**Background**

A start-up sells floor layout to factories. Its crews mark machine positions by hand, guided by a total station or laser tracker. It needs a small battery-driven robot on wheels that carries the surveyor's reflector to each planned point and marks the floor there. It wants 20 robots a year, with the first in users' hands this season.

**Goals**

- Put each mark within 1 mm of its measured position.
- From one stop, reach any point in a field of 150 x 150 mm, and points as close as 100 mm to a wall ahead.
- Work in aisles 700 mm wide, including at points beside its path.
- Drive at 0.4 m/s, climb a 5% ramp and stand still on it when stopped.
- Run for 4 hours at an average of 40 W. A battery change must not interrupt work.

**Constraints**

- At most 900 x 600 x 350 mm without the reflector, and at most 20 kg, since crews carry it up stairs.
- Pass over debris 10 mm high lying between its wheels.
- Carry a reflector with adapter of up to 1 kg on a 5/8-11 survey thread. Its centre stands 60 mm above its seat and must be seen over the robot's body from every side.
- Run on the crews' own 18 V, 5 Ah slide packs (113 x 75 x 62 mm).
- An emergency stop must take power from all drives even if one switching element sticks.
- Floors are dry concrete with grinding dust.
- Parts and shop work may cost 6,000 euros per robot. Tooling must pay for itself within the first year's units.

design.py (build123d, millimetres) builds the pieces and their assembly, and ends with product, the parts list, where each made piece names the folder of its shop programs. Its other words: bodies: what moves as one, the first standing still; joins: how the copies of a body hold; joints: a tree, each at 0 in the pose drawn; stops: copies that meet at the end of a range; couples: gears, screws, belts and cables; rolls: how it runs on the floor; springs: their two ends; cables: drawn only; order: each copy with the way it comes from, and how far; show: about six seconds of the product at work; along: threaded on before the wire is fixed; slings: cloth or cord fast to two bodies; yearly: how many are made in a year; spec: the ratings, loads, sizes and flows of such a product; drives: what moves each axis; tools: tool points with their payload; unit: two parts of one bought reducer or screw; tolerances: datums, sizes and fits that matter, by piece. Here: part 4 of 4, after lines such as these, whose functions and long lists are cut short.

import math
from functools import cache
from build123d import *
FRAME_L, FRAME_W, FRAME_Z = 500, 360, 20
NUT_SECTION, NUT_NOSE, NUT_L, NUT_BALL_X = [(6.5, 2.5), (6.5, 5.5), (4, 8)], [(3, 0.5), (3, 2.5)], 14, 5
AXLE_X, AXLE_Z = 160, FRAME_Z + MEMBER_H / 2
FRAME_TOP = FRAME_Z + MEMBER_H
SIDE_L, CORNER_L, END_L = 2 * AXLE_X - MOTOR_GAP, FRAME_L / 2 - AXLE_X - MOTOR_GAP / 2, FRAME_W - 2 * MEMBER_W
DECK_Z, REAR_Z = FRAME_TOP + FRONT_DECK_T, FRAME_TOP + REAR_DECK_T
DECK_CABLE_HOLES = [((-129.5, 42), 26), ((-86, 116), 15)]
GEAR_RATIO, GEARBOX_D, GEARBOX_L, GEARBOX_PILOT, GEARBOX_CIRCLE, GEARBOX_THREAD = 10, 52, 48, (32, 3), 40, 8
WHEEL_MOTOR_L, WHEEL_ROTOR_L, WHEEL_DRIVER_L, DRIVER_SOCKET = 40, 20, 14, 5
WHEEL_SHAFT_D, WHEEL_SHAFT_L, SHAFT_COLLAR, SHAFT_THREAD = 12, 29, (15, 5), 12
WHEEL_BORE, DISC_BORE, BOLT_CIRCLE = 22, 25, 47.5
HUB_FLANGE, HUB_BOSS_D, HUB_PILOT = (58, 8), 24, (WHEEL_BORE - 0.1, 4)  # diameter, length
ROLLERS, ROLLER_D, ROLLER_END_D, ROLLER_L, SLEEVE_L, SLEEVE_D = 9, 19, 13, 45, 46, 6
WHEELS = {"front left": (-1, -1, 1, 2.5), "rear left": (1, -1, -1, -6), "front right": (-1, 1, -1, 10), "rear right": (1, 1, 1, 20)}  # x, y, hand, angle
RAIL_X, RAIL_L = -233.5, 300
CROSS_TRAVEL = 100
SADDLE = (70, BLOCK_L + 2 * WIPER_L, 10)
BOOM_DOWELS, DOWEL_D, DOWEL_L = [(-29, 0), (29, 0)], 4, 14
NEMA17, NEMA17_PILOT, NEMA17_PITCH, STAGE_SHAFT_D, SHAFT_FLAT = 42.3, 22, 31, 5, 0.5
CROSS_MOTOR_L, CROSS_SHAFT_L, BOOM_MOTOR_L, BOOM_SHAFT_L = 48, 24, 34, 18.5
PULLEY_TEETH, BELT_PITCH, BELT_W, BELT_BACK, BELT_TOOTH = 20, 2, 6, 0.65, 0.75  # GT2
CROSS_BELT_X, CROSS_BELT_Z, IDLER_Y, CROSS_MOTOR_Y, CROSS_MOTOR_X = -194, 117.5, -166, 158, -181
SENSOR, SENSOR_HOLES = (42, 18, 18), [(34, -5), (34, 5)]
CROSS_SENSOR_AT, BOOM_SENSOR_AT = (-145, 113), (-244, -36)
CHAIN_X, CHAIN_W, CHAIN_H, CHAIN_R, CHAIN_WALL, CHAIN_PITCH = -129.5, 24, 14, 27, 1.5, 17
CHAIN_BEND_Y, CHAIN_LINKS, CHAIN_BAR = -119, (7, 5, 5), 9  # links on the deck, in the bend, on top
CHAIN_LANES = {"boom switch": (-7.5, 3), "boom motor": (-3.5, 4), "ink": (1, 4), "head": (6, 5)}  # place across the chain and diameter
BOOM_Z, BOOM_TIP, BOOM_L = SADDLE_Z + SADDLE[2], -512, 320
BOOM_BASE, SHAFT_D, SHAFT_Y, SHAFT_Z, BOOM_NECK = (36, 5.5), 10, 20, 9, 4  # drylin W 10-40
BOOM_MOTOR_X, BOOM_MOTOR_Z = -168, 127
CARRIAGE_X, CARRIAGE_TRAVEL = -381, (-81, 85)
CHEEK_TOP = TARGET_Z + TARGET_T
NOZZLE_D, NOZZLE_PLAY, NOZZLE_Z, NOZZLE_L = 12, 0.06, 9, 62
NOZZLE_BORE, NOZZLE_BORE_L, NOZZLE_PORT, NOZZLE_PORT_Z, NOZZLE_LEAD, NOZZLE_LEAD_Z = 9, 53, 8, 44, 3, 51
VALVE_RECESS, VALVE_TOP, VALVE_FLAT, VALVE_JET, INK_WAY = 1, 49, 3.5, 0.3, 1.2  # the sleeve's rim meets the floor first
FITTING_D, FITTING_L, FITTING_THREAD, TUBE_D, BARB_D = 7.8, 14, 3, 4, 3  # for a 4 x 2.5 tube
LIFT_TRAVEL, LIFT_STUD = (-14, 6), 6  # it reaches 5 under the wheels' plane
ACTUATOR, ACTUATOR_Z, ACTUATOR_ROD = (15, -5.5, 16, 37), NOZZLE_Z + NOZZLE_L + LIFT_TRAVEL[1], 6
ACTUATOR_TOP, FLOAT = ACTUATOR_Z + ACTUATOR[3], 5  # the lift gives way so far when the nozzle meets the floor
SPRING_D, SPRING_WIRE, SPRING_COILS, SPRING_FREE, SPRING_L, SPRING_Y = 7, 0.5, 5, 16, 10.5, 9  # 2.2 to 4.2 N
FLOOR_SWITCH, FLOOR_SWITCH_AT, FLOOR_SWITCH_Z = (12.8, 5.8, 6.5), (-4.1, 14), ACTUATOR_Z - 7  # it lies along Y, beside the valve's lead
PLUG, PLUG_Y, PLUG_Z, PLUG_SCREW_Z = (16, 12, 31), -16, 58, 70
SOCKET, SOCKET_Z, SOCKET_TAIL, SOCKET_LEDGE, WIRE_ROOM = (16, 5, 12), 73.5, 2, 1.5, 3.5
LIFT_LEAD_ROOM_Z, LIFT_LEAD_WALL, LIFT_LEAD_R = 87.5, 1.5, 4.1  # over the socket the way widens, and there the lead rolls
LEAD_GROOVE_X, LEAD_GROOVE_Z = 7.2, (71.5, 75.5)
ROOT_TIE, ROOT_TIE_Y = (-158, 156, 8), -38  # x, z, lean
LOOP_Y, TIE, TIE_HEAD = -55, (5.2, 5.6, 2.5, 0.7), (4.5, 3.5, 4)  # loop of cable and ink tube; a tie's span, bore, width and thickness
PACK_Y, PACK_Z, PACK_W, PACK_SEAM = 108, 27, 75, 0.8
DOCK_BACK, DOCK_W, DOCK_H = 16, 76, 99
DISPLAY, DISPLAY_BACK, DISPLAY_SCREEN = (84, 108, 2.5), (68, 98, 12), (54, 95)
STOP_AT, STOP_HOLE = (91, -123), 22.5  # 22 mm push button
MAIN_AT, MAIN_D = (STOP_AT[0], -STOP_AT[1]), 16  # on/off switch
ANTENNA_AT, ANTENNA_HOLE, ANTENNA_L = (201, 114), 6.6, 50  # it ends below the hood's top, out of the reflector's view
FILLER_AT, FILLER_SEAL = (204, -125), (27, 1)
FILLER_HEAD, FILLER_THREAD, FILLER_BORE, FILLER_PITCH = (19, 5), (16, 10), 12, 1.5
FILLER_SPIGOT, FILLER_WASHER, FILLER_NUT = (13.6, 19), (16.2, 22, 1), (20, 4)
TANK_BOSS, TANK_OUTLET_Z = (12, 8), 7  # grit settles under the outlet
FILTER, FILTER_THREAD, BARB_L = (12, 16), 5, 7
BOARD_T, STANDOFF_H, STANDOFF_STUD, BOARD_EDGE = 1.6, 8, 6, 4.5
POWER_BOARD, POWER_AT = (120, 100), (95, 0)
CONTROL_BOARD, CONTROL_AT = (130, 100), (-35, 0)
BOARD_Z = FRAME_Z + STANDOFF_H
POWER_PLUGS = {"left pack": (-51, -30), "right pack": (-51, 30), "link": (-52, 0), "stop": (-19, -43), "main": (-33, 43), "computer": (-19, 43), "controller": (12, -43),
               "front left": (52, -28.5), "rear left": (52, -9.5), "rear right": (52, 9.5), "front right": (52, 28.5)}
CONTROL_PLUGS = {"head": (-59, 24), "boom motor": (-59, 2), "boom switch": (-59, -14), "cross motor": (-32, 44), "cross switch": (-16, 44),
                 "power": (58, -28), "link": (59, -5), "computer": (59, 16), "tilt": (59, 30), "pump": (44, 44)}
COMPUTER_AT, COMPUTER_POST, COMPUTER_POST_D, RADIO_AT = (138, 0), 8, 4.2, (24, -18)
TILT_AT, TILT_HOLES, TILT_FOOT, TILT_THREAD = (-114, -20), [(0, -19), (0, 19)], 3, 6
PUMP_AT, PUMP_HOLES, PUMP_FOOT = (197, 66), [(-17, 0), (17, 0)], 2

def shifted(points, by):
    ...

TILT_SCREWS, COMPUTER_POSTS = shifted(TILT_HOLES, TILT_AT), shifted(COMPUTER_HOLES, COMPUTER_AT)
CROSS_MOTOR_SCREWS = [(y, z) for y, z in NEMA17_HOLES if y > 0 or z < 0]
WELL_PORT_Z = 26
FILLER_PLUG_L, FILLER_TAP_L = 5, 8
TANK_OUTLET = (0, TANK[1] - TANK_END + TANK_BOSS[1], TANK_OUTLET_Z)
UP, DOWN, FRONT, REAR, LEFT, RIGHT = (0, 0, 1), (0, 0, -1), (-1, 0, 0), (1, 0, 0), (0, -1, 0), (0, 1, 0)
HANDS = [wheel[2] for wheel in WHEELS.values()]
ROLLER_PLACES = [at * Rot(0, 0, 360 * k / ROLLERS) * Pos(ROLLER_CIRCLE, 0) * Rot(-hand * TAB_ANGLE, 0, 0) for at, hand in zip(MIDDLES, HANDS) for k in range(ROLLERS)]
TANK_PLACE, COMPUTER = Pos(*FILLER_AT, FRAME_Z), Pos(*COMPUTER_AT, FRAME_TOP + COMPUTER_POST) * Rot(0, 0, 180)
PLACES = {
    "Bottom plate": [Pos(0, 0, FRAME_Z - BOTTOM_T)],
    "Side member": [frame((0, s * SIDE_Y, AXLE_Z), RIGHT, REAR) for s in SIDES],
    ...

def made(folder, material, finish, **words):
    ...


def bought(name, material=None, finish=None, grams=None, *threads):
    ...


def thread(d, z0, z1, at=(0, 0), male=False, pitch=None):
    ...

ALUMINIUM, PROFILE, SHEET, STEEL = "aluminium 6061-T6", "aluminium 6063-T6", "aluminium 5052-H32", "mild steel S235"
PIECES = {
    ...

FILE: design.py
    "Filler washer": bought("washer 16.2 x 22 x 1", "stainless steel 304", "steel", 1.4),
    "Filler nut": bought("lock nut M16 x 1.5 for cable glands", "brass C360", "brass", 5, thread(FILLER_THREAD[0], 0, FILLER_NUT[1], pitch=FILLER_PITCH)),
    "Filler plug": bought("vented screw plug M12 x 1.5 with sealing ring", "brass C360", "brass", 12, thread(FILLER_BORE, 0, -FILLER_PLUG_L, male=True, pitch=FILLER_PITCH)),
    "Ink tank": made("ink_tank", "PA12", "black plastic"),
    "Tank seal": bought("rubber grommet for a 17 hole", "rubber EPDM", "black rubber", 0.8),
    "Ink filter": bought("ink filter 25 micron with M5 thread, sealing ring and hose barb", "stainless steel 316", "steel", 8, thread(5, 0, -FILTER_THREAD, male=True)),
    "Ink pump": bought("diaphragm ink pump 12 V 3 W with 0.5 bar relief valve and suppressor", "PP", "#50555a plastic", 65),
    "Power board": made("power_board", "FR4", "green plastic"),
    "Controller board": made("controller_board", "FR4", "green plastic"),
    "Board standoff": bought("hexagon standoff M3 x 8, male and female", "brass C360", "brass", 2, thread(3, 0, -STANDOFF_STUD, male=True), thread(3, STANDOFF_H, 1)),
    "Board screw": bought("ISO7380 M3x6"),
    "Computer": bought("single-board computer 5 V 6 W with 2.4 GHz radio and U.FL antenna socket", "FR4", "#2c7a3c plastic", 60),
    "Computer standoff": bought("STANDOFF M2.5x8"),
    "Computer screw": bought("ISO4762 M2.5x6"),
    "Tilt sensor": bought("two-axis inclinometer with gyroscope, 5 V", ALUMINIUM, "black paint", 25),
    "Foot screw": bought("ISO7380 M3x8"),
}


def copies(*pieces):
    return [f"{piece}-{k + 1}" for piece in pieces for k in range(len(PLACES[piece]))]


def some(piece, *numbers):
    return [f"{piece}-{k + 1}" for k in numbers]


def share(piece, k, parts=len(WHEELS)):
    """The k-th of equal shares of a piece's copies."""
    each = len(PLACES[piece]) // parts
    return copies(piece)[k * each:(k + 1) * each]


def place(copy):
    piece, _, number = copy.rpartition("-")
    return PLACES[piece][int(number) - 1]


def spot(copy):
    return [round(v, 4) + 0 for v in place(copy).position]


def axis(copy):
    return [round(v, 6) + 0 for v in place(copy).z_axis.direction]


def put(names, way=None, travel=40):
    """Steps of the order. With no way given, each copy comes along its own Z."""
    steps = {}
    for name in names:
        steps.setdefault(tuple(way or axis(name)), []).append(name)
    return [{"put": group, "from": list(way), "travel": travel} for way, group in steps.items()]


def fit(*pieces, way=None, travel=40):
    return [step for piece in pieces for step in put(copies(piece), way, travel)]


def aside(name, steps, way, travel):
    return [{"group": name, "steps": steps}, {"put": ["@" + name], "from": list(way), "travel": travel}]


def slid_in(nuts):
    """Slot nuts go in from the nearer end of their member, or from the outer end of a corner member, the innermost first."""
    steps = []
    for nut in sorted(nuts, key=lambda n: min(abs(v) for v in spot(n)[:2]) if abs(spot(n)[1]) < END_L / 2 else abs(spot(n)[0])):
        x, y, _ = spot(nut)
        way, end, at = ((0, math.copysign(1, y), 0), END_L / 2, y) if abs(y) < END_L / 2 else ((math.copysign(1, x), 0, 0), SIDE_L / 2 if abs(x) < AXLE_X else FRAME_L / 2, x)
        steps += put([nut], way, end - abs(at) + NUT_L)
    return steps


def discs(k):
    return share("Right disc" if HANDS[k] > 0 else "Left disc", HANDS[:k].count(HANDS[k]), 2)


def wheel_steps(k):
    out, (outer, inner) = axis(f"Wheel hub-{k + 1}"), discs(k)
    steps = [step for names in (share("Wheel hub", k), [inner], share("Wheel spacer", k), [outer], share("Wheel washer", k), share("Wheel screw, thread lock", k)) for step in put(names, out, 70)]
    for roller, sleeve, screw, nut in zip(*(share(piece, k) for piece in ROLLER_PIECES)):
        steps += put([roller, sleeve], [round(v, 6) for v in place(roller).x_axis.direction], 30) + put([screw], travel=60) + put([nut], travel=8)
    return aside(f"wheel {k + 1}", steps, out, 40) + put(share("Hub washer", k), travel=60) + put(share("Hub screw, thread lock", k), travel=70)


def drive_steps(k):
    out = axis(f"Drive plate-{k + 1}")
    motor = [name for piece in ("Wheel gearbox", "Wheel shaft", "Wheel key", "Wheel motor", "Wheel rotor", "Wheel driver") for name in share(piece, k)]
    return aside(f"drive {k + 1}", put(motor, out) + put(share("Drive plate", k), out) + put(share("Gearbox screw, thread lock", k)), out, 110)


def hinge(name, on_body, copy):
    return {"name": name, "type": "hinge", "on": on_body, "moves": name, "at": spot(copy), "axis": axis(copy)}


ROLLER_PIECES = ("Roller", "Roller sleeve", "Roller screw", "Roller nut")
WHEEL_PIECES = ("Wheel shaft", "Wheel key", "Wheel hub", "Hub washer", "Hub screw, thread lock", "Wheel spacer", "Wheel washer", "Wheel screw, thread lock", *ROLLER_PIECES[1:])
WHEEL_NAMES = [f"{name} wheel" for name in WHEELS]
ROTOR_NAMES = [f"{name} rotor" for name in WHEELS]
ROLLER_NAMES = [f"roller {k + 1}" for k in range(len(ROLLER_PLACES))]
NUTS = copies("Slot nut M5", "Slot nut M6")
END_NUTS = [n for n in NUTS if abs(spot(n)[1]) < END_L / 2]
SIDE_NUTS = [n for n in NUTS if n not in END_NUTS and abs(spot(n)[0]) < AXLE_X]
CORNER_NUTS = [n for n in NUTS if n not in END_NUTS + SIDE_NUTS]

BODIES = {
    "frame": ["Bottom plate-1"],
    **{name: discs(k) + [copy for piece in WHEEL_PIECES for copy in share(piece, k)] for k, name in enumerate(WHEEL_NAMES)},
    **{name: [copy] for name, copy in zip(ROTOR_NAMES + ROLLER_NAMES, copies("Wheel rotor", "Roller"))},
    "cross pulley": ["Cross rotor-1", "Pulley-1", "Pulley set screw, thread lock-1"],
    "cross idler": ["Cross idler-1"],
    # the ties of the hanging loop move with its cables; each is given to the nearer body
    "cross slide": copies("Cross block", "Block wiper", "Wiper screw", "Saddle", "Saddle pin", "Saddle screw, thread lock", "Boom rail", "Boom screw", "Boom dowel", "Boom cap", "Boom end screw", "Boom buffer",
                          "Root bracket", "Boom motor", "Boom idler sleeve", "Boom idler washer", "Boom idler screw", "Boom idler nut", "Boom belt", "Chain shelf screw")
    + ["Home sensor-2", "Root tie-1", "Cable tie-1", "Cable tie-2"] + share("Sensor screw", 1, 2) + copies("Stage motor screw")[len(CROSS_MOTOR_SCREWS):],
    "boom pulley": ["Boom rotor-1", "Pulley-2", "Pulley set screw, thread lock-2"],
    "boom idler": ["Boom idler-1"],
    "boom carriage": copies("Pillow block", "Carriage plate", "Belt clamp", "Belt clamp insert", "Belt clamp screw", "Target frame", "Target plate", "Carriage washer", "Carriage screw",
                            "Target end screw", "Target side screw", "Target set screw", "Cheek", "Cheek washer", "Cheek screw", "Leg", "Leg screw", "Leg nut",
                            "Leg spacer", "Marker body", "Spring seat", "Float spring", "Floor switch", "Marker socket", "Marker plug", "Plug screw") + ["Cable tie-3"],
    "head float": ["Lift actuator-1"],
    "marker lift": copies("Lift rod", "Nozzle sleeve", "Ink valve", "Ink fitting", "Lead grommet"),
}

ORDER = [
    # frame
    {"put": ["Bottom plate-1"]}, *fit("Bottom insert"), *fit("End member", "Side member", way=UP), *slid_in(END_NUTS + SIDE_NUTS), *fit("Corner screw"), *fit("Corner member", travel=70),
    *slid_in(CORNER_NUTS), *fit("Bottom screw"), *[step for k in range(len(WHEELS)) for step in drive_steps(k)], *fit("Drive plate screw"),
    # inside the frame
    *fit("Board standoff", "Power board", "Controller board", "Board screw", travel=70),
    *aside("tank", fit("Ink tank", "Tank seal", "Ink filter"), UP, 70), *fit("Ink pump", travel=70), *put(copies("Foot screw")[:-len(TILT_SCREWS)], travel=70),
    *[step for k in (0, 1) for step in aside(f"well {k + 1}", put(share("Battery well", k, 2)) + put(share("Battery dock", k, 2) + share("Dock blade", k, 2), UP, 110)
                                             + put(share("Dock screw", k, 2)), UP, 70)], *fit("Well screw", travel=110),
    # decks; the leads of all that follows are plugged in through the hatch
    *aside("front deck", fit("Front deck", "Rail dowel", "Chain grommet", "Motor grommet", "Handle", "Handle screw", "Tilt sensor") + put(copies("Foot screw")[-len(TILT_SCREWS):]), UP, 60),
    *fit("Front deck screw", travel=60),
    *aside("rear deck", fit("Rear deck") + fit("Computer standoff", way=DOWN) + put(copies("Stop switch", "Stop button"), UP, 50)
           + fit("Stop nut", "Main switch", "Main switch nut", "Antenna socket", "Antenna nut", "Filler seal", "Filler neck", "Filler washer", "Filler nut", "Filler plug", travel=50)
           + fit("Computer", "Computer screw"), UP, 70), *fit("Rear deck screw"),
    # cross slide
    *fit("Motor bracket", "Bracket screw"), {"put": copies("Cross motor", "Cross rotor"), "path": [[4, 0, 0], [0, 0, 50]]},
    *put(copies("Stage motor screw")[:len(CROSS_MOTOR_SCREWS)], travel=15),
    *put(["Pulley-1"], FRONT), *put(["Pulley set screw, thread lock-1"], travel=15), *fit("Cross rail", "Rail screw"),
    *aside("block", fit("Cross block") + put(["Block wiper-1"], RIGHT) + put(["Block wiper-2"], LEFT) + fit("Wiper screw"), LEFT, 240),
    *fit("Idler fork", "Fork washer", "Fork screw"), *put(copies("Cross idler", "Cross idler sleeve"), UP), *fit("Cross idler washer", way=UP),
    *fit("Cross idler screw", "Cross idler nut"), *put(["Slide buffer-1"], RIGHT, 10), *put(["Slide buffer-2"], LEFT, 10),
    *aside("saddle", fit("Saddle", "Saddle pin", "Boom dowel") + fit("Boom buffer", way=FRONT), UP, 40), *fit("Saddle screw, thread lock"),
    # boom
    *fit("Boom rail", "Boom screw"),
    *aside("boom drive", fit("Root bracket") + put(copies("Boom motor", "Boom rotor"), DOWN) + put(copies("Stage motor screw")[len(CROSS_MOTOR_SCREWS):])
           + put(["Pulley-2"]) + put(["Pulley set screw, thread lock-2"], travel=8), REAR, 20), *put(share("Boom end screw", 1, 2), travel=14),
    {"put": ["Cross belt-1"], "in_place": "threaded"},  # its ends go into the root bracket on the bench, and its loop is then laid over pulley and idler
    *fit("Home sensor", "Sensor screw"), *put(["Boom idler washer-1"]), *put(copies("Boom idler", "Boom idler sleeve")), *fit("Boom idler screw"),
    *put(["Boom idler washer-2"]), *fit("Boom idler nut"), {"put": ["Boom belt-1"], "in_place": "threaded"},
    *aside("belt clamp", fit("Belt clamp", "Belt clamp insert"), UP, 30),
    *put(some("Pillow block", 2, 3), FRONT, 200), *put(some("Pillow block", 0, 1), FRONT, 130), *fit("Boom cap"), *put(share("Boom end screw", 0, 2)),
    # carriage and head
    *fit("Carriage plate", "Belt clamp screw"),
    *fit("Target frame", "Carriage washer", "Carriage screw", "Target plate", "Target end screw", "Target side screw", "Target set screw"),
    *aside("marker", fit("Marker body") + fit("Floor switch", way=RIGHT, travel=20) + put(copies("Lift actuator", "Lift rod"), UP, 70) + fit("Float spring", "Spring seat")
           + aside("nozzle", fit("Nozzle sleeve") + fit("Ink valve", way=DOWN, travel=50), DOWN, 50)
           + fit("Ink fitting", "Lead grommet", travel=20) + fit("Marker socket", way=LEFT, travel=10)
           + put(["Leg-2"], REAR) + fit("Leg spacer") + put(["Leg-1"], FRONT) + fit("Leg screw", "Leg nut") + fit("Marker plug", way=LEFT) + fit("Plug screw")
           + put(["Cheek-2"], RIGHT) + put(share("Cheek washer", 1, 2)[2:]) + put(share("Cheek screw", 1, 2)[2:]), RIGHT, 90),
    *put(["Cheek-1"], LEFT), *put(copies("Cheek washer")[:-2]), *put(copies("Cheek screw")[:-2]),
    {"put": ["Drag chain-1"], "from": list(UP), "travel": 10, "in_place": "threaded"},  # it is unrolled into place with its cables in it
    *fit("Chain screw", "Chain shelf screw", travel=10),
    {"put": copies("Root tie", "Cable tie"), "in_place": "tied"},
    # hood
    *aside("hood", fit("Hood") + fit("Left insert", way=RIGHT, travel=10) + fit("Right insert", way=LEFT, travel=10) + fit("Display tape", "Display"), UP, 90),
    *fit("Hood nose screw", travel=60), *fit("Hood tail screw", "Antenna"),
    # trim, wheels and packs
    *fit("Short strip", "Side strip", "End strip", "End cap", travel=10), *[step for k in range(len(WHEELS)) for step in wheel_steps(k)],
    *[step for k in (0, 1) for step in put(some("Battery", k) + some("Battery button", k), UP, 110)],
]

JOINS = [
    *[[cap, member, "press"] for cap, member in zip(copies("End cap"), copies("Corner member"))],  # the pegs are barbed, and drawn plain
    *[[cover, f"{member}-{k // 2 + 1}", "snap"] for piece, member in (("Short strip", "Corner member"), ("Side strip", "Side member"), ("End strip", "End member"))
      for k, cover in enumerate(copies(piece))],
    *[[pack, dock, "snap"] for pack, dock in zip(copies("Battery"), copies("Battery dock"))],  # a sprung latch that the pack's button draws back
    *[[grommet, "Front deck-1", "snap"] for grommet in copies("Chain grommet", "Motor grommet")], ["Lead grommet-1", "Nozzle sleeve-1", "snap"], ["Tank seal-1", "Ink tank-1", "snap"],
    *[[copy, host, "press"] for piece, host in (("Boom dowel", "Saddle-1"), ("Saddle pin", "Saddle-1"), ("Rail dowel", "Front deck-1"), ("Computer standoff", "Rear deck-1"),
                                                ("Bottom insert", "Bottom plate-1"), ("Belt clamp insert", "Belt clamp-1")) for copy in copies(piece)],
    *[[copy, "Hood-1", "glue"] for copy in copies("Left insert", "Right insert", "Display tape")], ["Display-1", "Display tape-1", "glue"],
    *[[copy, "Marker body-1", "glue"] for copy in copies("Marker socket", "Floor switch")],
    ["Slide buffer-1", "Idler fork-1", "glue"], ["Slide buffer-2", "Motor bracket-1", "glue"], ["Boom buffer-1", "Saddle-1", "glue"],
    ["Root tie-1", "Root bracket-1", "tie"],
]


SAG = 0  # in place of a radius: the cable hangs free past this corner


def cable(d, finish, *way):
    """Straight runs between corners (x, y, z), bent at 3.3 diameters or at a corner's fourth number. A body's name takes the corners after it."""
    body, corners = "frame", []
    for step in way:
        if isinstance(step, str):
            body = step
        else:
            corners.append((body, Vector(*step[:3]), step[3] if step[3:] else 3.3 * d))
    runs = [(b[1] - a[1]).normalized() for a, b in zip(corners, corners[1:])]
    through = [(*corners[0][:2], runs[0])]
    for (body, corner, radius), before, after in zip(corners[1:], runs, runs[1:]):
        setback = radius * math.tan(math.radians(before.get_angle(after) / 2))
        for at, run in ((corner - before * setback, before), (corner + after * setback, after)):
            if radius != SAG and (at - through[-1][1]).length > 1:
                through.append((body, at, run))
    through.append((*corners[-1][:2], runs[-1]))
    return {"d": d, "finish": finish, "through": [[body, [round(v, 2) for v in at], [round(v, 3) + 0 for v in run]] for body, at, run in through]}


def from_plug(board_at, plug, rise):
    """The corners of a lead that rises from its socket on a board."""
    x, y = shifted([plug], board_at)[0]
    return (x, y, BOARD_Z + BOARD_T), (x, y, rise)


def power(name, rise):
    return from_plug(POWER_AT, POWER_PLUGS[name], rise)


def control(name, rise):
    return from_plug(CONTROL_AT, CONTROL_PLUGS[name], rise)


def service_loop(name, front, left):
    """From the controller round the front bay to the lead's lane: slack to draw the plug up through the hatch."""
    socket, (_, y, low) = control(name, 47)
    return socket, (socket[0], y, low), (front, y, low), (front, left, SERVICE_Z), (CHAIN_X + CHAIN_LANES[name][0], left, SERVICE_Z)


def through_chain(name, start, turn):
    """Up through the deck, round the drag chain and out of its moving end."""
    x, hole, low = CHAIN_X + CHAIN_LANES[name][0], DECK_CABLE_HOLES[0][0][1], DECK_Z + CHAIN_H / 2
    high, bend = low + 2 * CHAIN_R, CHAIN_BEND_Y - CHAIN_R
    return (x, hole, start), (x, hole, low), (x, bend, low, CHAIN_R), "cross slide", (x, bend, high, CHAIN_R), (x, turn, high)


def through_tie(k, side):
    """Straight through one of the loop's ties, on one side of it, and hanging free before and behind."""
    before, *inside, behind = (tuple((PLACES["Cable tie"][k] * Pos(side * TIE[0] / 2, 0, n * TIE[2] / 2)).position) for n in (3, 1, -1, -3))
    return (*before, SAG), *inside, (*behind, SAG)


BLACK, GREY, BLUE, RED, PALE = "black rubber", "#77777a plastic", "#2a5c94 plastic", "#b0202a plastic", "#c4ccdc plastic"
DRIVER_X, DRIVER_Y = AXLE_X - NEMA17 / 2 - DRIVER_SOCKET, FRAME_W / 2 - GEARBOX_L - WHEEL_MOTOR_L - WHEEL_DRIVER_L / 2
LEAD_Z, AISLE_Y, SERVICE_Z = FRAME_Z + WELL_PORT_Z, 59, 62
HEADER_Y, HEADER_Z = -24.5, FRAME_TOP + COMPUTER_POST + BOARD_T + 8.5
USB_X, USB_Z = COMPUTER_AT[0] - 54, HEADER_Z - 1
RADIO = tuple((COMPUTER * Pos(*RADIO_AT, BOARD_T + 1.3)).position)
STAGE_HOLE_X, STAGE_HOLE_Y = DECK_CABLE_HOLES[1][0]
FILTER_BARB = (FILLER_AT[0], FILLER_AT[1] + TANK_OUTLET[1] + FILTER[1] + BARB_L, FRAME_Z + TANK_OUTLET_Z)
BARB_Y, BARB_Z = PUMP_AT[1] - 29, FRAME_Z + 15
TAIL_Y, GROOVE_X = PLUG_Y + SOCKET[1] + SOCKET_TAIL, CARRIAGE_X + LEAD_GROOVE_X + 1.1
ROLL_Y = PLUG_Y + LIFT_LEAD_WALL + 0.3
BOOM_SOCKET_Z, PORT_Z = BOOM_MOTOR_Z - BOOM_MOTOR_L + 4, NOZZLE_Z + NOZZLE_PORT_Z

# Rails: bus 18 V 10 A from either pack, by its fuse and ideal diode and a main transistor, which the main switch turns on and the controller holds until the computer is down;
# motor rail 18 V from the bus, by a 7 A fuse, two force-guided relays in series and a soft start, then by a 3 A fuse to each wheel and to the controller;
# logic feed 18 V, fused at 2 A: 5 V 2 A on the power board for computer, display and relay coils, 5 V 1 A and 3.3 V 0.3 A on the controller for logic and tilt sensor,
# and 18 V 0.5 A, fused, for the home switches; 12 V 1 A from the motor rail for lift, valve and pump.
# Wheel motors and their encoders: the driver on each motor, by a wheel cable (motor rail, 1.1 A, peak 1.6; RS-485). Cross and boom motors: a DRV8825 each,
# by their own leads. Lift and its potentiometer: DRV8871 and an analogue input; valve: a MOSFET; floor switch: a controller input; all by the eight-core head cable.
# Pump: a MOSFET. Home switches: two controller inputs. Tilt sensor: I2C. Display: USB. Antenna: a coaxial lead to the U.FL socket of the computer's radio.
# Stop button: each break contact feeds one relay's coil, and the controller reads it. Dropped, the relays cut every drive and lay a braking resistor across the rail;
# Ink: tank, filter, pump, tube through the chain, fitting, valve, nozzle.
# Leads end in keyed plugs, and the tubes reach over their barbs and into the fitting; each is drawn only as far as the mouth
CABLES = [  # inside the frame and under the hood
    *[cable(5, RED, *power(f"{name} pack", 60), (POWER_AT[0] + POWER_PLUGS["left pack"][0], s * PACK_Y, LEAD_Z), (DOCK_BACK, s * PACK_Y, LEAD_Z)) for name, s in (("left", -1), ("right", 1))],
    *[cable(5, BLACK, *power(f"front {name}", 74), (100, s * AISLE_Y, 74), (-72, s * AISLE_Y, 74), (-105, s * DRIVER_Y, AXLE_Z), (-DRIVER_X, s * DRIVER_Y, AXLE_Z))
      for name, s in (("left", -1), ("right", 1))],
    *[cable(5, BLACK, *power(f"rear {name}", 64), (108, s * 48, 64), (108, s * DRIVER_Y, AXLE_Z), (DRIVER_X, s * DRIVER_Y, AXLE_Z)) for name, s in (("left", -1), ("right", 1))],
    # the leads to the rear deck lie in bights, so that it lifts clear
    cable(4, BLACK, *power("stop", 54), (60, -100, 30), (60, -142, 30), (125, -142, 30), (125, -88, 34), (STOP_AT[0], -88, 42), (STOP_AT[0], STOP_AT[1] + 7.5, 48)),
    cable(3, BLACK, *power("main", 54), (60, 100, 30), (60, 145, 30), (125, 145, 30), (125, MAIN_AT[1], 30), (*MAIN_AT, 30), (*MAIN_AT, REAR_Z - 26)),
    cable(5, RED, *power("controller", 66), (60, -38, 66), *reversed(control("power", 66))),
    cable(1.5, GREY, *power("link", 62), *reversed(control("link", 62))),  # flat, nine cores
    cable(4, RED, *power("computer", 52), (50, 20, 100), (50, HEADER_Y, 126), (118, HEADER_Y, 126), (118, HEADER_Y, HEADER_Z)),
    cable(3, GREY, *control("computer", 110), (24, -36, 120), (112, -40, 122), (130, HEADER_Y, 122), (130, HEADER_Y, HEADER_Z)),
    cable(3, GREY, *control("tilt", 71), (TILT_AT[0], 30, 71), (TILT_AT[0], TILT_AT[1] + 15, 71)),
    # the display's lead is long enough to stand the hood beside the robot
    cable(4, BLACK, (USB_X, 0, USB_Z), (66, 0, USB_Z), (60, 38, 110), (-55, 38, 110), (-55, 0, 128), (100, 0, 140), (128, 0, 104),
          tuple((place("Display-1") * Pos(0, 0, -DISPLAY_BACK[2])).position)),
    cable(1.8, BLACK, (*ANTENNA_AT, REAR_Z - 10), (*ANTENNA_AT, 60), (ANTENNA_AT[0], 40, 70), (150, 0, 76), (76, 34, 76), (76, 34, 112), (*RADIO[:2], 112), RADIO),
    cable(3, BLACK, *control("pump", 54), (30, 56, 42), (PUMP_AT[0] - 13, 56, 40)),
    cable(TUBE_D, PALE, FILTER_BARB, (FILTER_BARB[0], 15, FILTER_BARB[2]), (PUMP_AT[0] + 7, 29, BARB_Z), (PUMP_AT[0] + 7, BARB_Y, BARB_Z)),
    # cross slide
    cable(4, GREY, *control("cross motor", 60), (-120, 52, 60), (-120, STAGE_HOLE_Y + 3, 64), (STAGE_HOLE_X, STAGE_HOLE_Y + 3, 60), (STAGE_HOLE_X, STAGE_HOLE_Y + 3, 112), (-137, 115, CROSS_BELT_Z),
          (-137, CROSS_MOTOR_Y - NEMA17 / 2 - 4, CROSS_BELT_Z)),
    cable(3, BLACK, *control("cross switch", 52), (-80, 62, 40), (STAGE_HOLE_X, CROSS_SENSOR_AT[1], 40), (STAGE_HOLE_X, CROSS_SENSOR_AT[1], 101), (CROSS_SENSOR_AT[0] + SENSOR[0], CROSS_SENSOR_AT[1], 101)),
    # through the drag chain to boom and head
    cable(3, BLACK, *service_loop("boom switch", -185, -35), *through_chain("boom switch", SERVICE_Z, -3), (-154, -3, 139), (-154, BOOM_SENSOR_AT[1], 139),
          (BOOM_SENSOR_AT[0] + SENSOR[0], BOOM_SENSOR_AT[1], 139)),
    cable(4, BLUE, *service_loop("boom motor", -195, -41), *through_chain("boom motor", SERVICE_Z, 1), (-158, 1, 143), (-160, -44, 149), (BOOM_MOTOR_X, -44, BOOM_SOCKET_Z), (BOOM_MOTOR_X, -NEMA17 / 2 - 4, BOOM_SOCKET_Z)),
    cable(TUBE_D, PALE, (PUMP_AT[0] - 7, BARB_Y, BARB_Z), (PUMP_AT[0] - 7, 15, BARB_Z), (168, -15, 28), (168, -AISLE_Y, 24), (CHAIN_X + CHAIN_LANES["ink"][0], -AISLE_Y, 24), *through_chain("ink", 40, 6),
          (ROOT_TIE[0], 6, 147), (ROOT_TIE[0], LOOP_Y + 5, ROOT_TIE[1] - 1), *through_tie(0, 1), *through_tie(1, 1),
          "boom carriage", *through_tie(2, 1), (-400, -20, 102), (-400, 36, 102), "marker lift", (CARRIAGE_X, 36, PORT_Z), (CARRIAGE_X, VALVE_FLAT + FITTING_L, PORT_Z)),
    cable(5, GREY, *service_loop("head", -205, -48), *through_chain("head", SERVICE_Z, 11), (ROOT_TIE[0], 11, 151), (ROOT_TIE[0], LOOP_Y, ROOT_TIE[1] + 5),
          *through_tie(0, -1), *through_tie(1, -1), "boom carriage", *through_tie(2, -1), (-405, LOOP_Y + 3, 104), (CARRIAGE_X - 2, PLUG_Y - 9, 96)),
    # in the head, from the socket's tails: the lift's flat lead, and the leads of floor switch and valve
    cable(0.3, BLACK, "boom carriage", (CARRIAGE_X, TAIL_Y, 81.5), (CARRIAGE_X, -8, 81.5), *[(CARRIAGE_X, y, LIFT_LEAD_ROOM_Z + 1) for y in (-8, ROLL_Y)],
          *[(CARRIAGE_X, y, 105, LIFT_LEAD_R) for y in (ROLL_Y, -5.9)], "head float", (CARRIAGE_X, -5.9, 94), (CARRIAGE_X, ACTUATOR[1], 92)),
    cable(1.2, BLACK, "boom carriage", (CARRIAGE_X + 4.5, TAIL_Y, 77.5), (GROOVE_X, TAIL_Y, 74.6), (GROOVE_X, FLOOR_SWITCH_AT[1] + 1, 74.6),
          (CARRIAGE_X + FLOOR_SWITCH_AT[0] + FLOOR_SWITCH[1] / 2, FLOOR_SWITCH_AT[1] + 1, 74.6)),
    cable(1.6, BLACK, "boom carriage", (CARRIAGE_X + 4.5, TAIL_Y, 75.5), (GROOVE_X, TAIL_Y, 72.6), (GROOVE_X, 40, 72.6),
          "marker lift", *[(CARRIAGE_X, y, NOZZLE_Z + NOZZLE_LEAD_Z) for y in (40, 1.5)]),
]

DEGREES_A_MM = 360 / (PULLEY_TEETH * BELT_PITCH)

product = {
    "name": "Mecanum layout marking robot",
    "yearly": 20,
    "pieces": PIECES,
    "bodies": BODIES,
    "joins": JOINS,
    "joints": [  # the switches and the packs' buttons move within their bought units and have no joint here
        *[{**hinge(name, "frame", copy), "axis": list(LEFT)} for name, copy in zip(WHEEL_NAMES + ROTOR_NAMES, copies("Wheel hub", "Wheel rotor"))],
        *[hinge(name, WHEEL_NAMES[k // ROLLERS], roller) for k, (name, roller) in enumerate(zip(ROLLER_NAMES, copies("Roller")))],
        {"name": "cross slide", "type": "slide", "on": "frame", "moves": "cross slide", "at": [RAIL_X, 0, DECK_Z + 15], "axis": list(RIGHT), "range": [-CROSS_TRAVEL, CROSS_TRAVEL]},
        hinge("cross pulley", "frame", "Cross rotor-1"), hinge("cross idler", "frame", "Cross idler-1"),
        {"name": "boom carriage", "type": "slide", "on": "cross slide", "moves": "boom carriage", "at": [CARRIAGE_X, 0, BOOM_Z + SHAFT_Z], "axis": list(REAR), "range": list(CARRIAGE_TRAVEL)},
        hinge("boom pulley", "cross slide", "Boom rotor-1"), hinge("boom idler", "cross slide", "Boom idler-1"),
        {"name": "head float", "type": "slide", "on": "boom carriage", "moves": "head float", "at": spot("Lift actuator-1"), "axis": list(UP), "range": [0, FLOAT]},
        {"name": "marker lift", "type": "slide", "on": "head float", "moves": "marker lift", "at": spot("Lift rod-1"), "axis": list(UP), "range": list(LIFT_TRAVEL)},
    ],
    "stops": [  # downward, the lift ends on the floor or at the end of its actuator's own stroke
        {"joint": "cross slide", "at": -CROSS_TRAVEL, "between": ["Block wiper-2", "Slide buffer-1"]},
        {"joint": "cross slide", "at": CROSS_TRAVEL, "between": ["Block wiper-1", "Slide buffer-2"]},
        {"joint": "boom carriage", "at": CARRIAGE_TRAVEL[0], "between": ["Pillow block-1", "Boom cap-1"]},
        {"joint": "boom carriage", "at": CARRIAGE_TRAVEL[1], "between": ["Cheek-2", "Boom buffer-1"]},
        {"joint": "head float", "at": 0, "between": ["Lift actuator-1", "Marker body-1"]},
        {"joint": "head float", "at": FLOAT, "between": ["Lift actuator-1", "Spring seat-1"]},
        {"joint": "marker lift", "at": LIFT_TRAVEL[1], "between": ["Nozzle sleeve-1", "Lift actuator-1"]},
    ],
    "springs": [{"copy": "Float spring-1", "from": ["head float", spot("Float spring-1")], "to": ["boom carriage", [CARRIAGE_X, SPRING_Y, ACTUATOR_TOP + SPRING_L]]}],
    "couples": [
        *[{"follows": rotor, "drive": wheel, "ratio": GEAR_RATIO, "between": list(pair), "unit": True}
          for rotor, wheel, *pair in zip(ROTOR_NAMES, WHEEL_NAMES, copies("Wheel rotor"), copies("Wheel shaft"))],
        # each belt is an open length whose ends lie in the clamp and travel with it; it is drawn closed and at rest
        {"follows": "cross pulley", "drive": "cross slide", "ratio": DEGREES_A_MM, "between": ["Pulley-1", "Root bracket-1"], "belt": "Cross belt-1"},
        {"follows": "cross idler", "drive": "cross pulley", "between": ["Cross idler-1", "Pulley-1"], "belt": "Cross belt-1"},
        {"follows": "boom pulley", "drive": "boom carriage", "ratio": DEGREES_A_MM, "between": ["Pulley-2", "Belt clamp-1"], "belt": "Boom belt-1"},
        {"follows": "boom idler", "drive": "boom pulley", "between": ["Boom idler-1", "Pulley-2"], "belt": "Boom belt-1"},
    ],
    "drives": [
        *[{"joint": name, "by": [motor, rotor], "rated": 1, "peak": 1.6, "speed": 573} for name, motor, rotor in zip(WHEEL_NAMES, copies("Wheel motor"), copies("Wheel rotor"))],
        {"joint": "cross slide", "by": ["Cross motor-1", "Cross rotor-1"], "rated": 45, "peak": 70, "speed": 200},
        {"joint": "boom carriage", "by": ["Boom motor-1", "Boom rotor-1"], "rated": 25, "peak": 40, "speed": 200},
        {"joint": "marker lift", "by": ["Lift actuator-1", "Lift rod-1"], "rated": 8, "peak": 18, "speed": 28},
    ],
    "tools": [{"on": "Target plate-1", "at": [CARRIAGE_X, 0, CHEEK_TOP], "payload_kg": 1}, {"on": "Ink valve-1", "at": [CARRIAGE_X, 0, NOZZLE_Z + VALVE_RECESS], "payload_kg": 0}],
    # the four wheels also carry it sideways and turn it on the spot; only the straight run is given
    "rolls": {"along": list(FRONT), "wheels": [[name, *share("Roller", k)] for k, name in enumerate(WHEEL_NAMES)]},
    "slings": [["Drag chain-1", "frame", "cross slide"]],
    "cables": CABLES,
    "order": ORDER,
    "show": [
        {"move": {"marker lift": LIFT_TRAVEL[1], "roll": 250}, "seconds": 1.4},
        {"move": {"cross slide": -80, "boom carriage": -70}, "seconds": 0.9},
        {"move": {"marker lift": -NOZZLE_Z}, "seconds": 0.6},
        {"move": {"marker lift": -NOZZLE_Z - 3, "head float": 3}, "seconds": 0.2},  # it feels the floor, and backs off to mark
        {"move": {"marker lift": 2 - NOZZLE_Z, "head float": 0}, "seconds": 0.3},
        {"move": {"cross slide": 80}, "seconds": 1},
        {"move": {"boom carriage": 70}, "seconds": 0.9},
        {"move": {"marker lift": 0, "cross slide": 0, "boom carriage": 0}, "seconds": 0.9},
    ],
    "tolerances": {
        "Wheel hub": {"general": "ISO 2768-mK", "datums": [[0, BOLT_CIRCLE / 2, 0], [0, 0, -HUB_FLANGE[1]]], "features": [{"at": [0, 0, -HUB_FLANGE[1]], "d": WHEEL_SHAFT_D, "size": "H7", "ra": 0.8}]},
        "Saddle": {"general": "ISO 2768-mK", "datums": [[0, 0, 0]], "features": [{"at": [*at, SADDLE[2] / 2], "size": [0, 0.012], "position": 0.05} for at in BOOM_DOWELS]},  # 4 P7
    },
    "spec": {
        "size": [750, 520, None], "grams": 16000, "volts": 18, "watts": 40, "run_hours": 4,
        "mates": [["Drive plate-1", "PCD 40"], ["Root bracket-1", "NEMA 17"]],
        "flows": [{"of": "ink", "bar": 0, "in": [*FILLER_AT, FRAME_TOP - 4], "out": [FILLER_AT[0], FILTER_BARB[1] - 1, FILTER_BARB[2]], "bore": 1.5},
                  {"of": "ink", "bar": 0.5, "in": [CARRIAGE_X, VALVE_FLAT + FITTING_L - 1, PORT_Z], "out": [CARRIAGE_X, 0, NOZZLE_Z + VALVE_RECESS + 1], "bore": VALVE_JET}],
    },
}
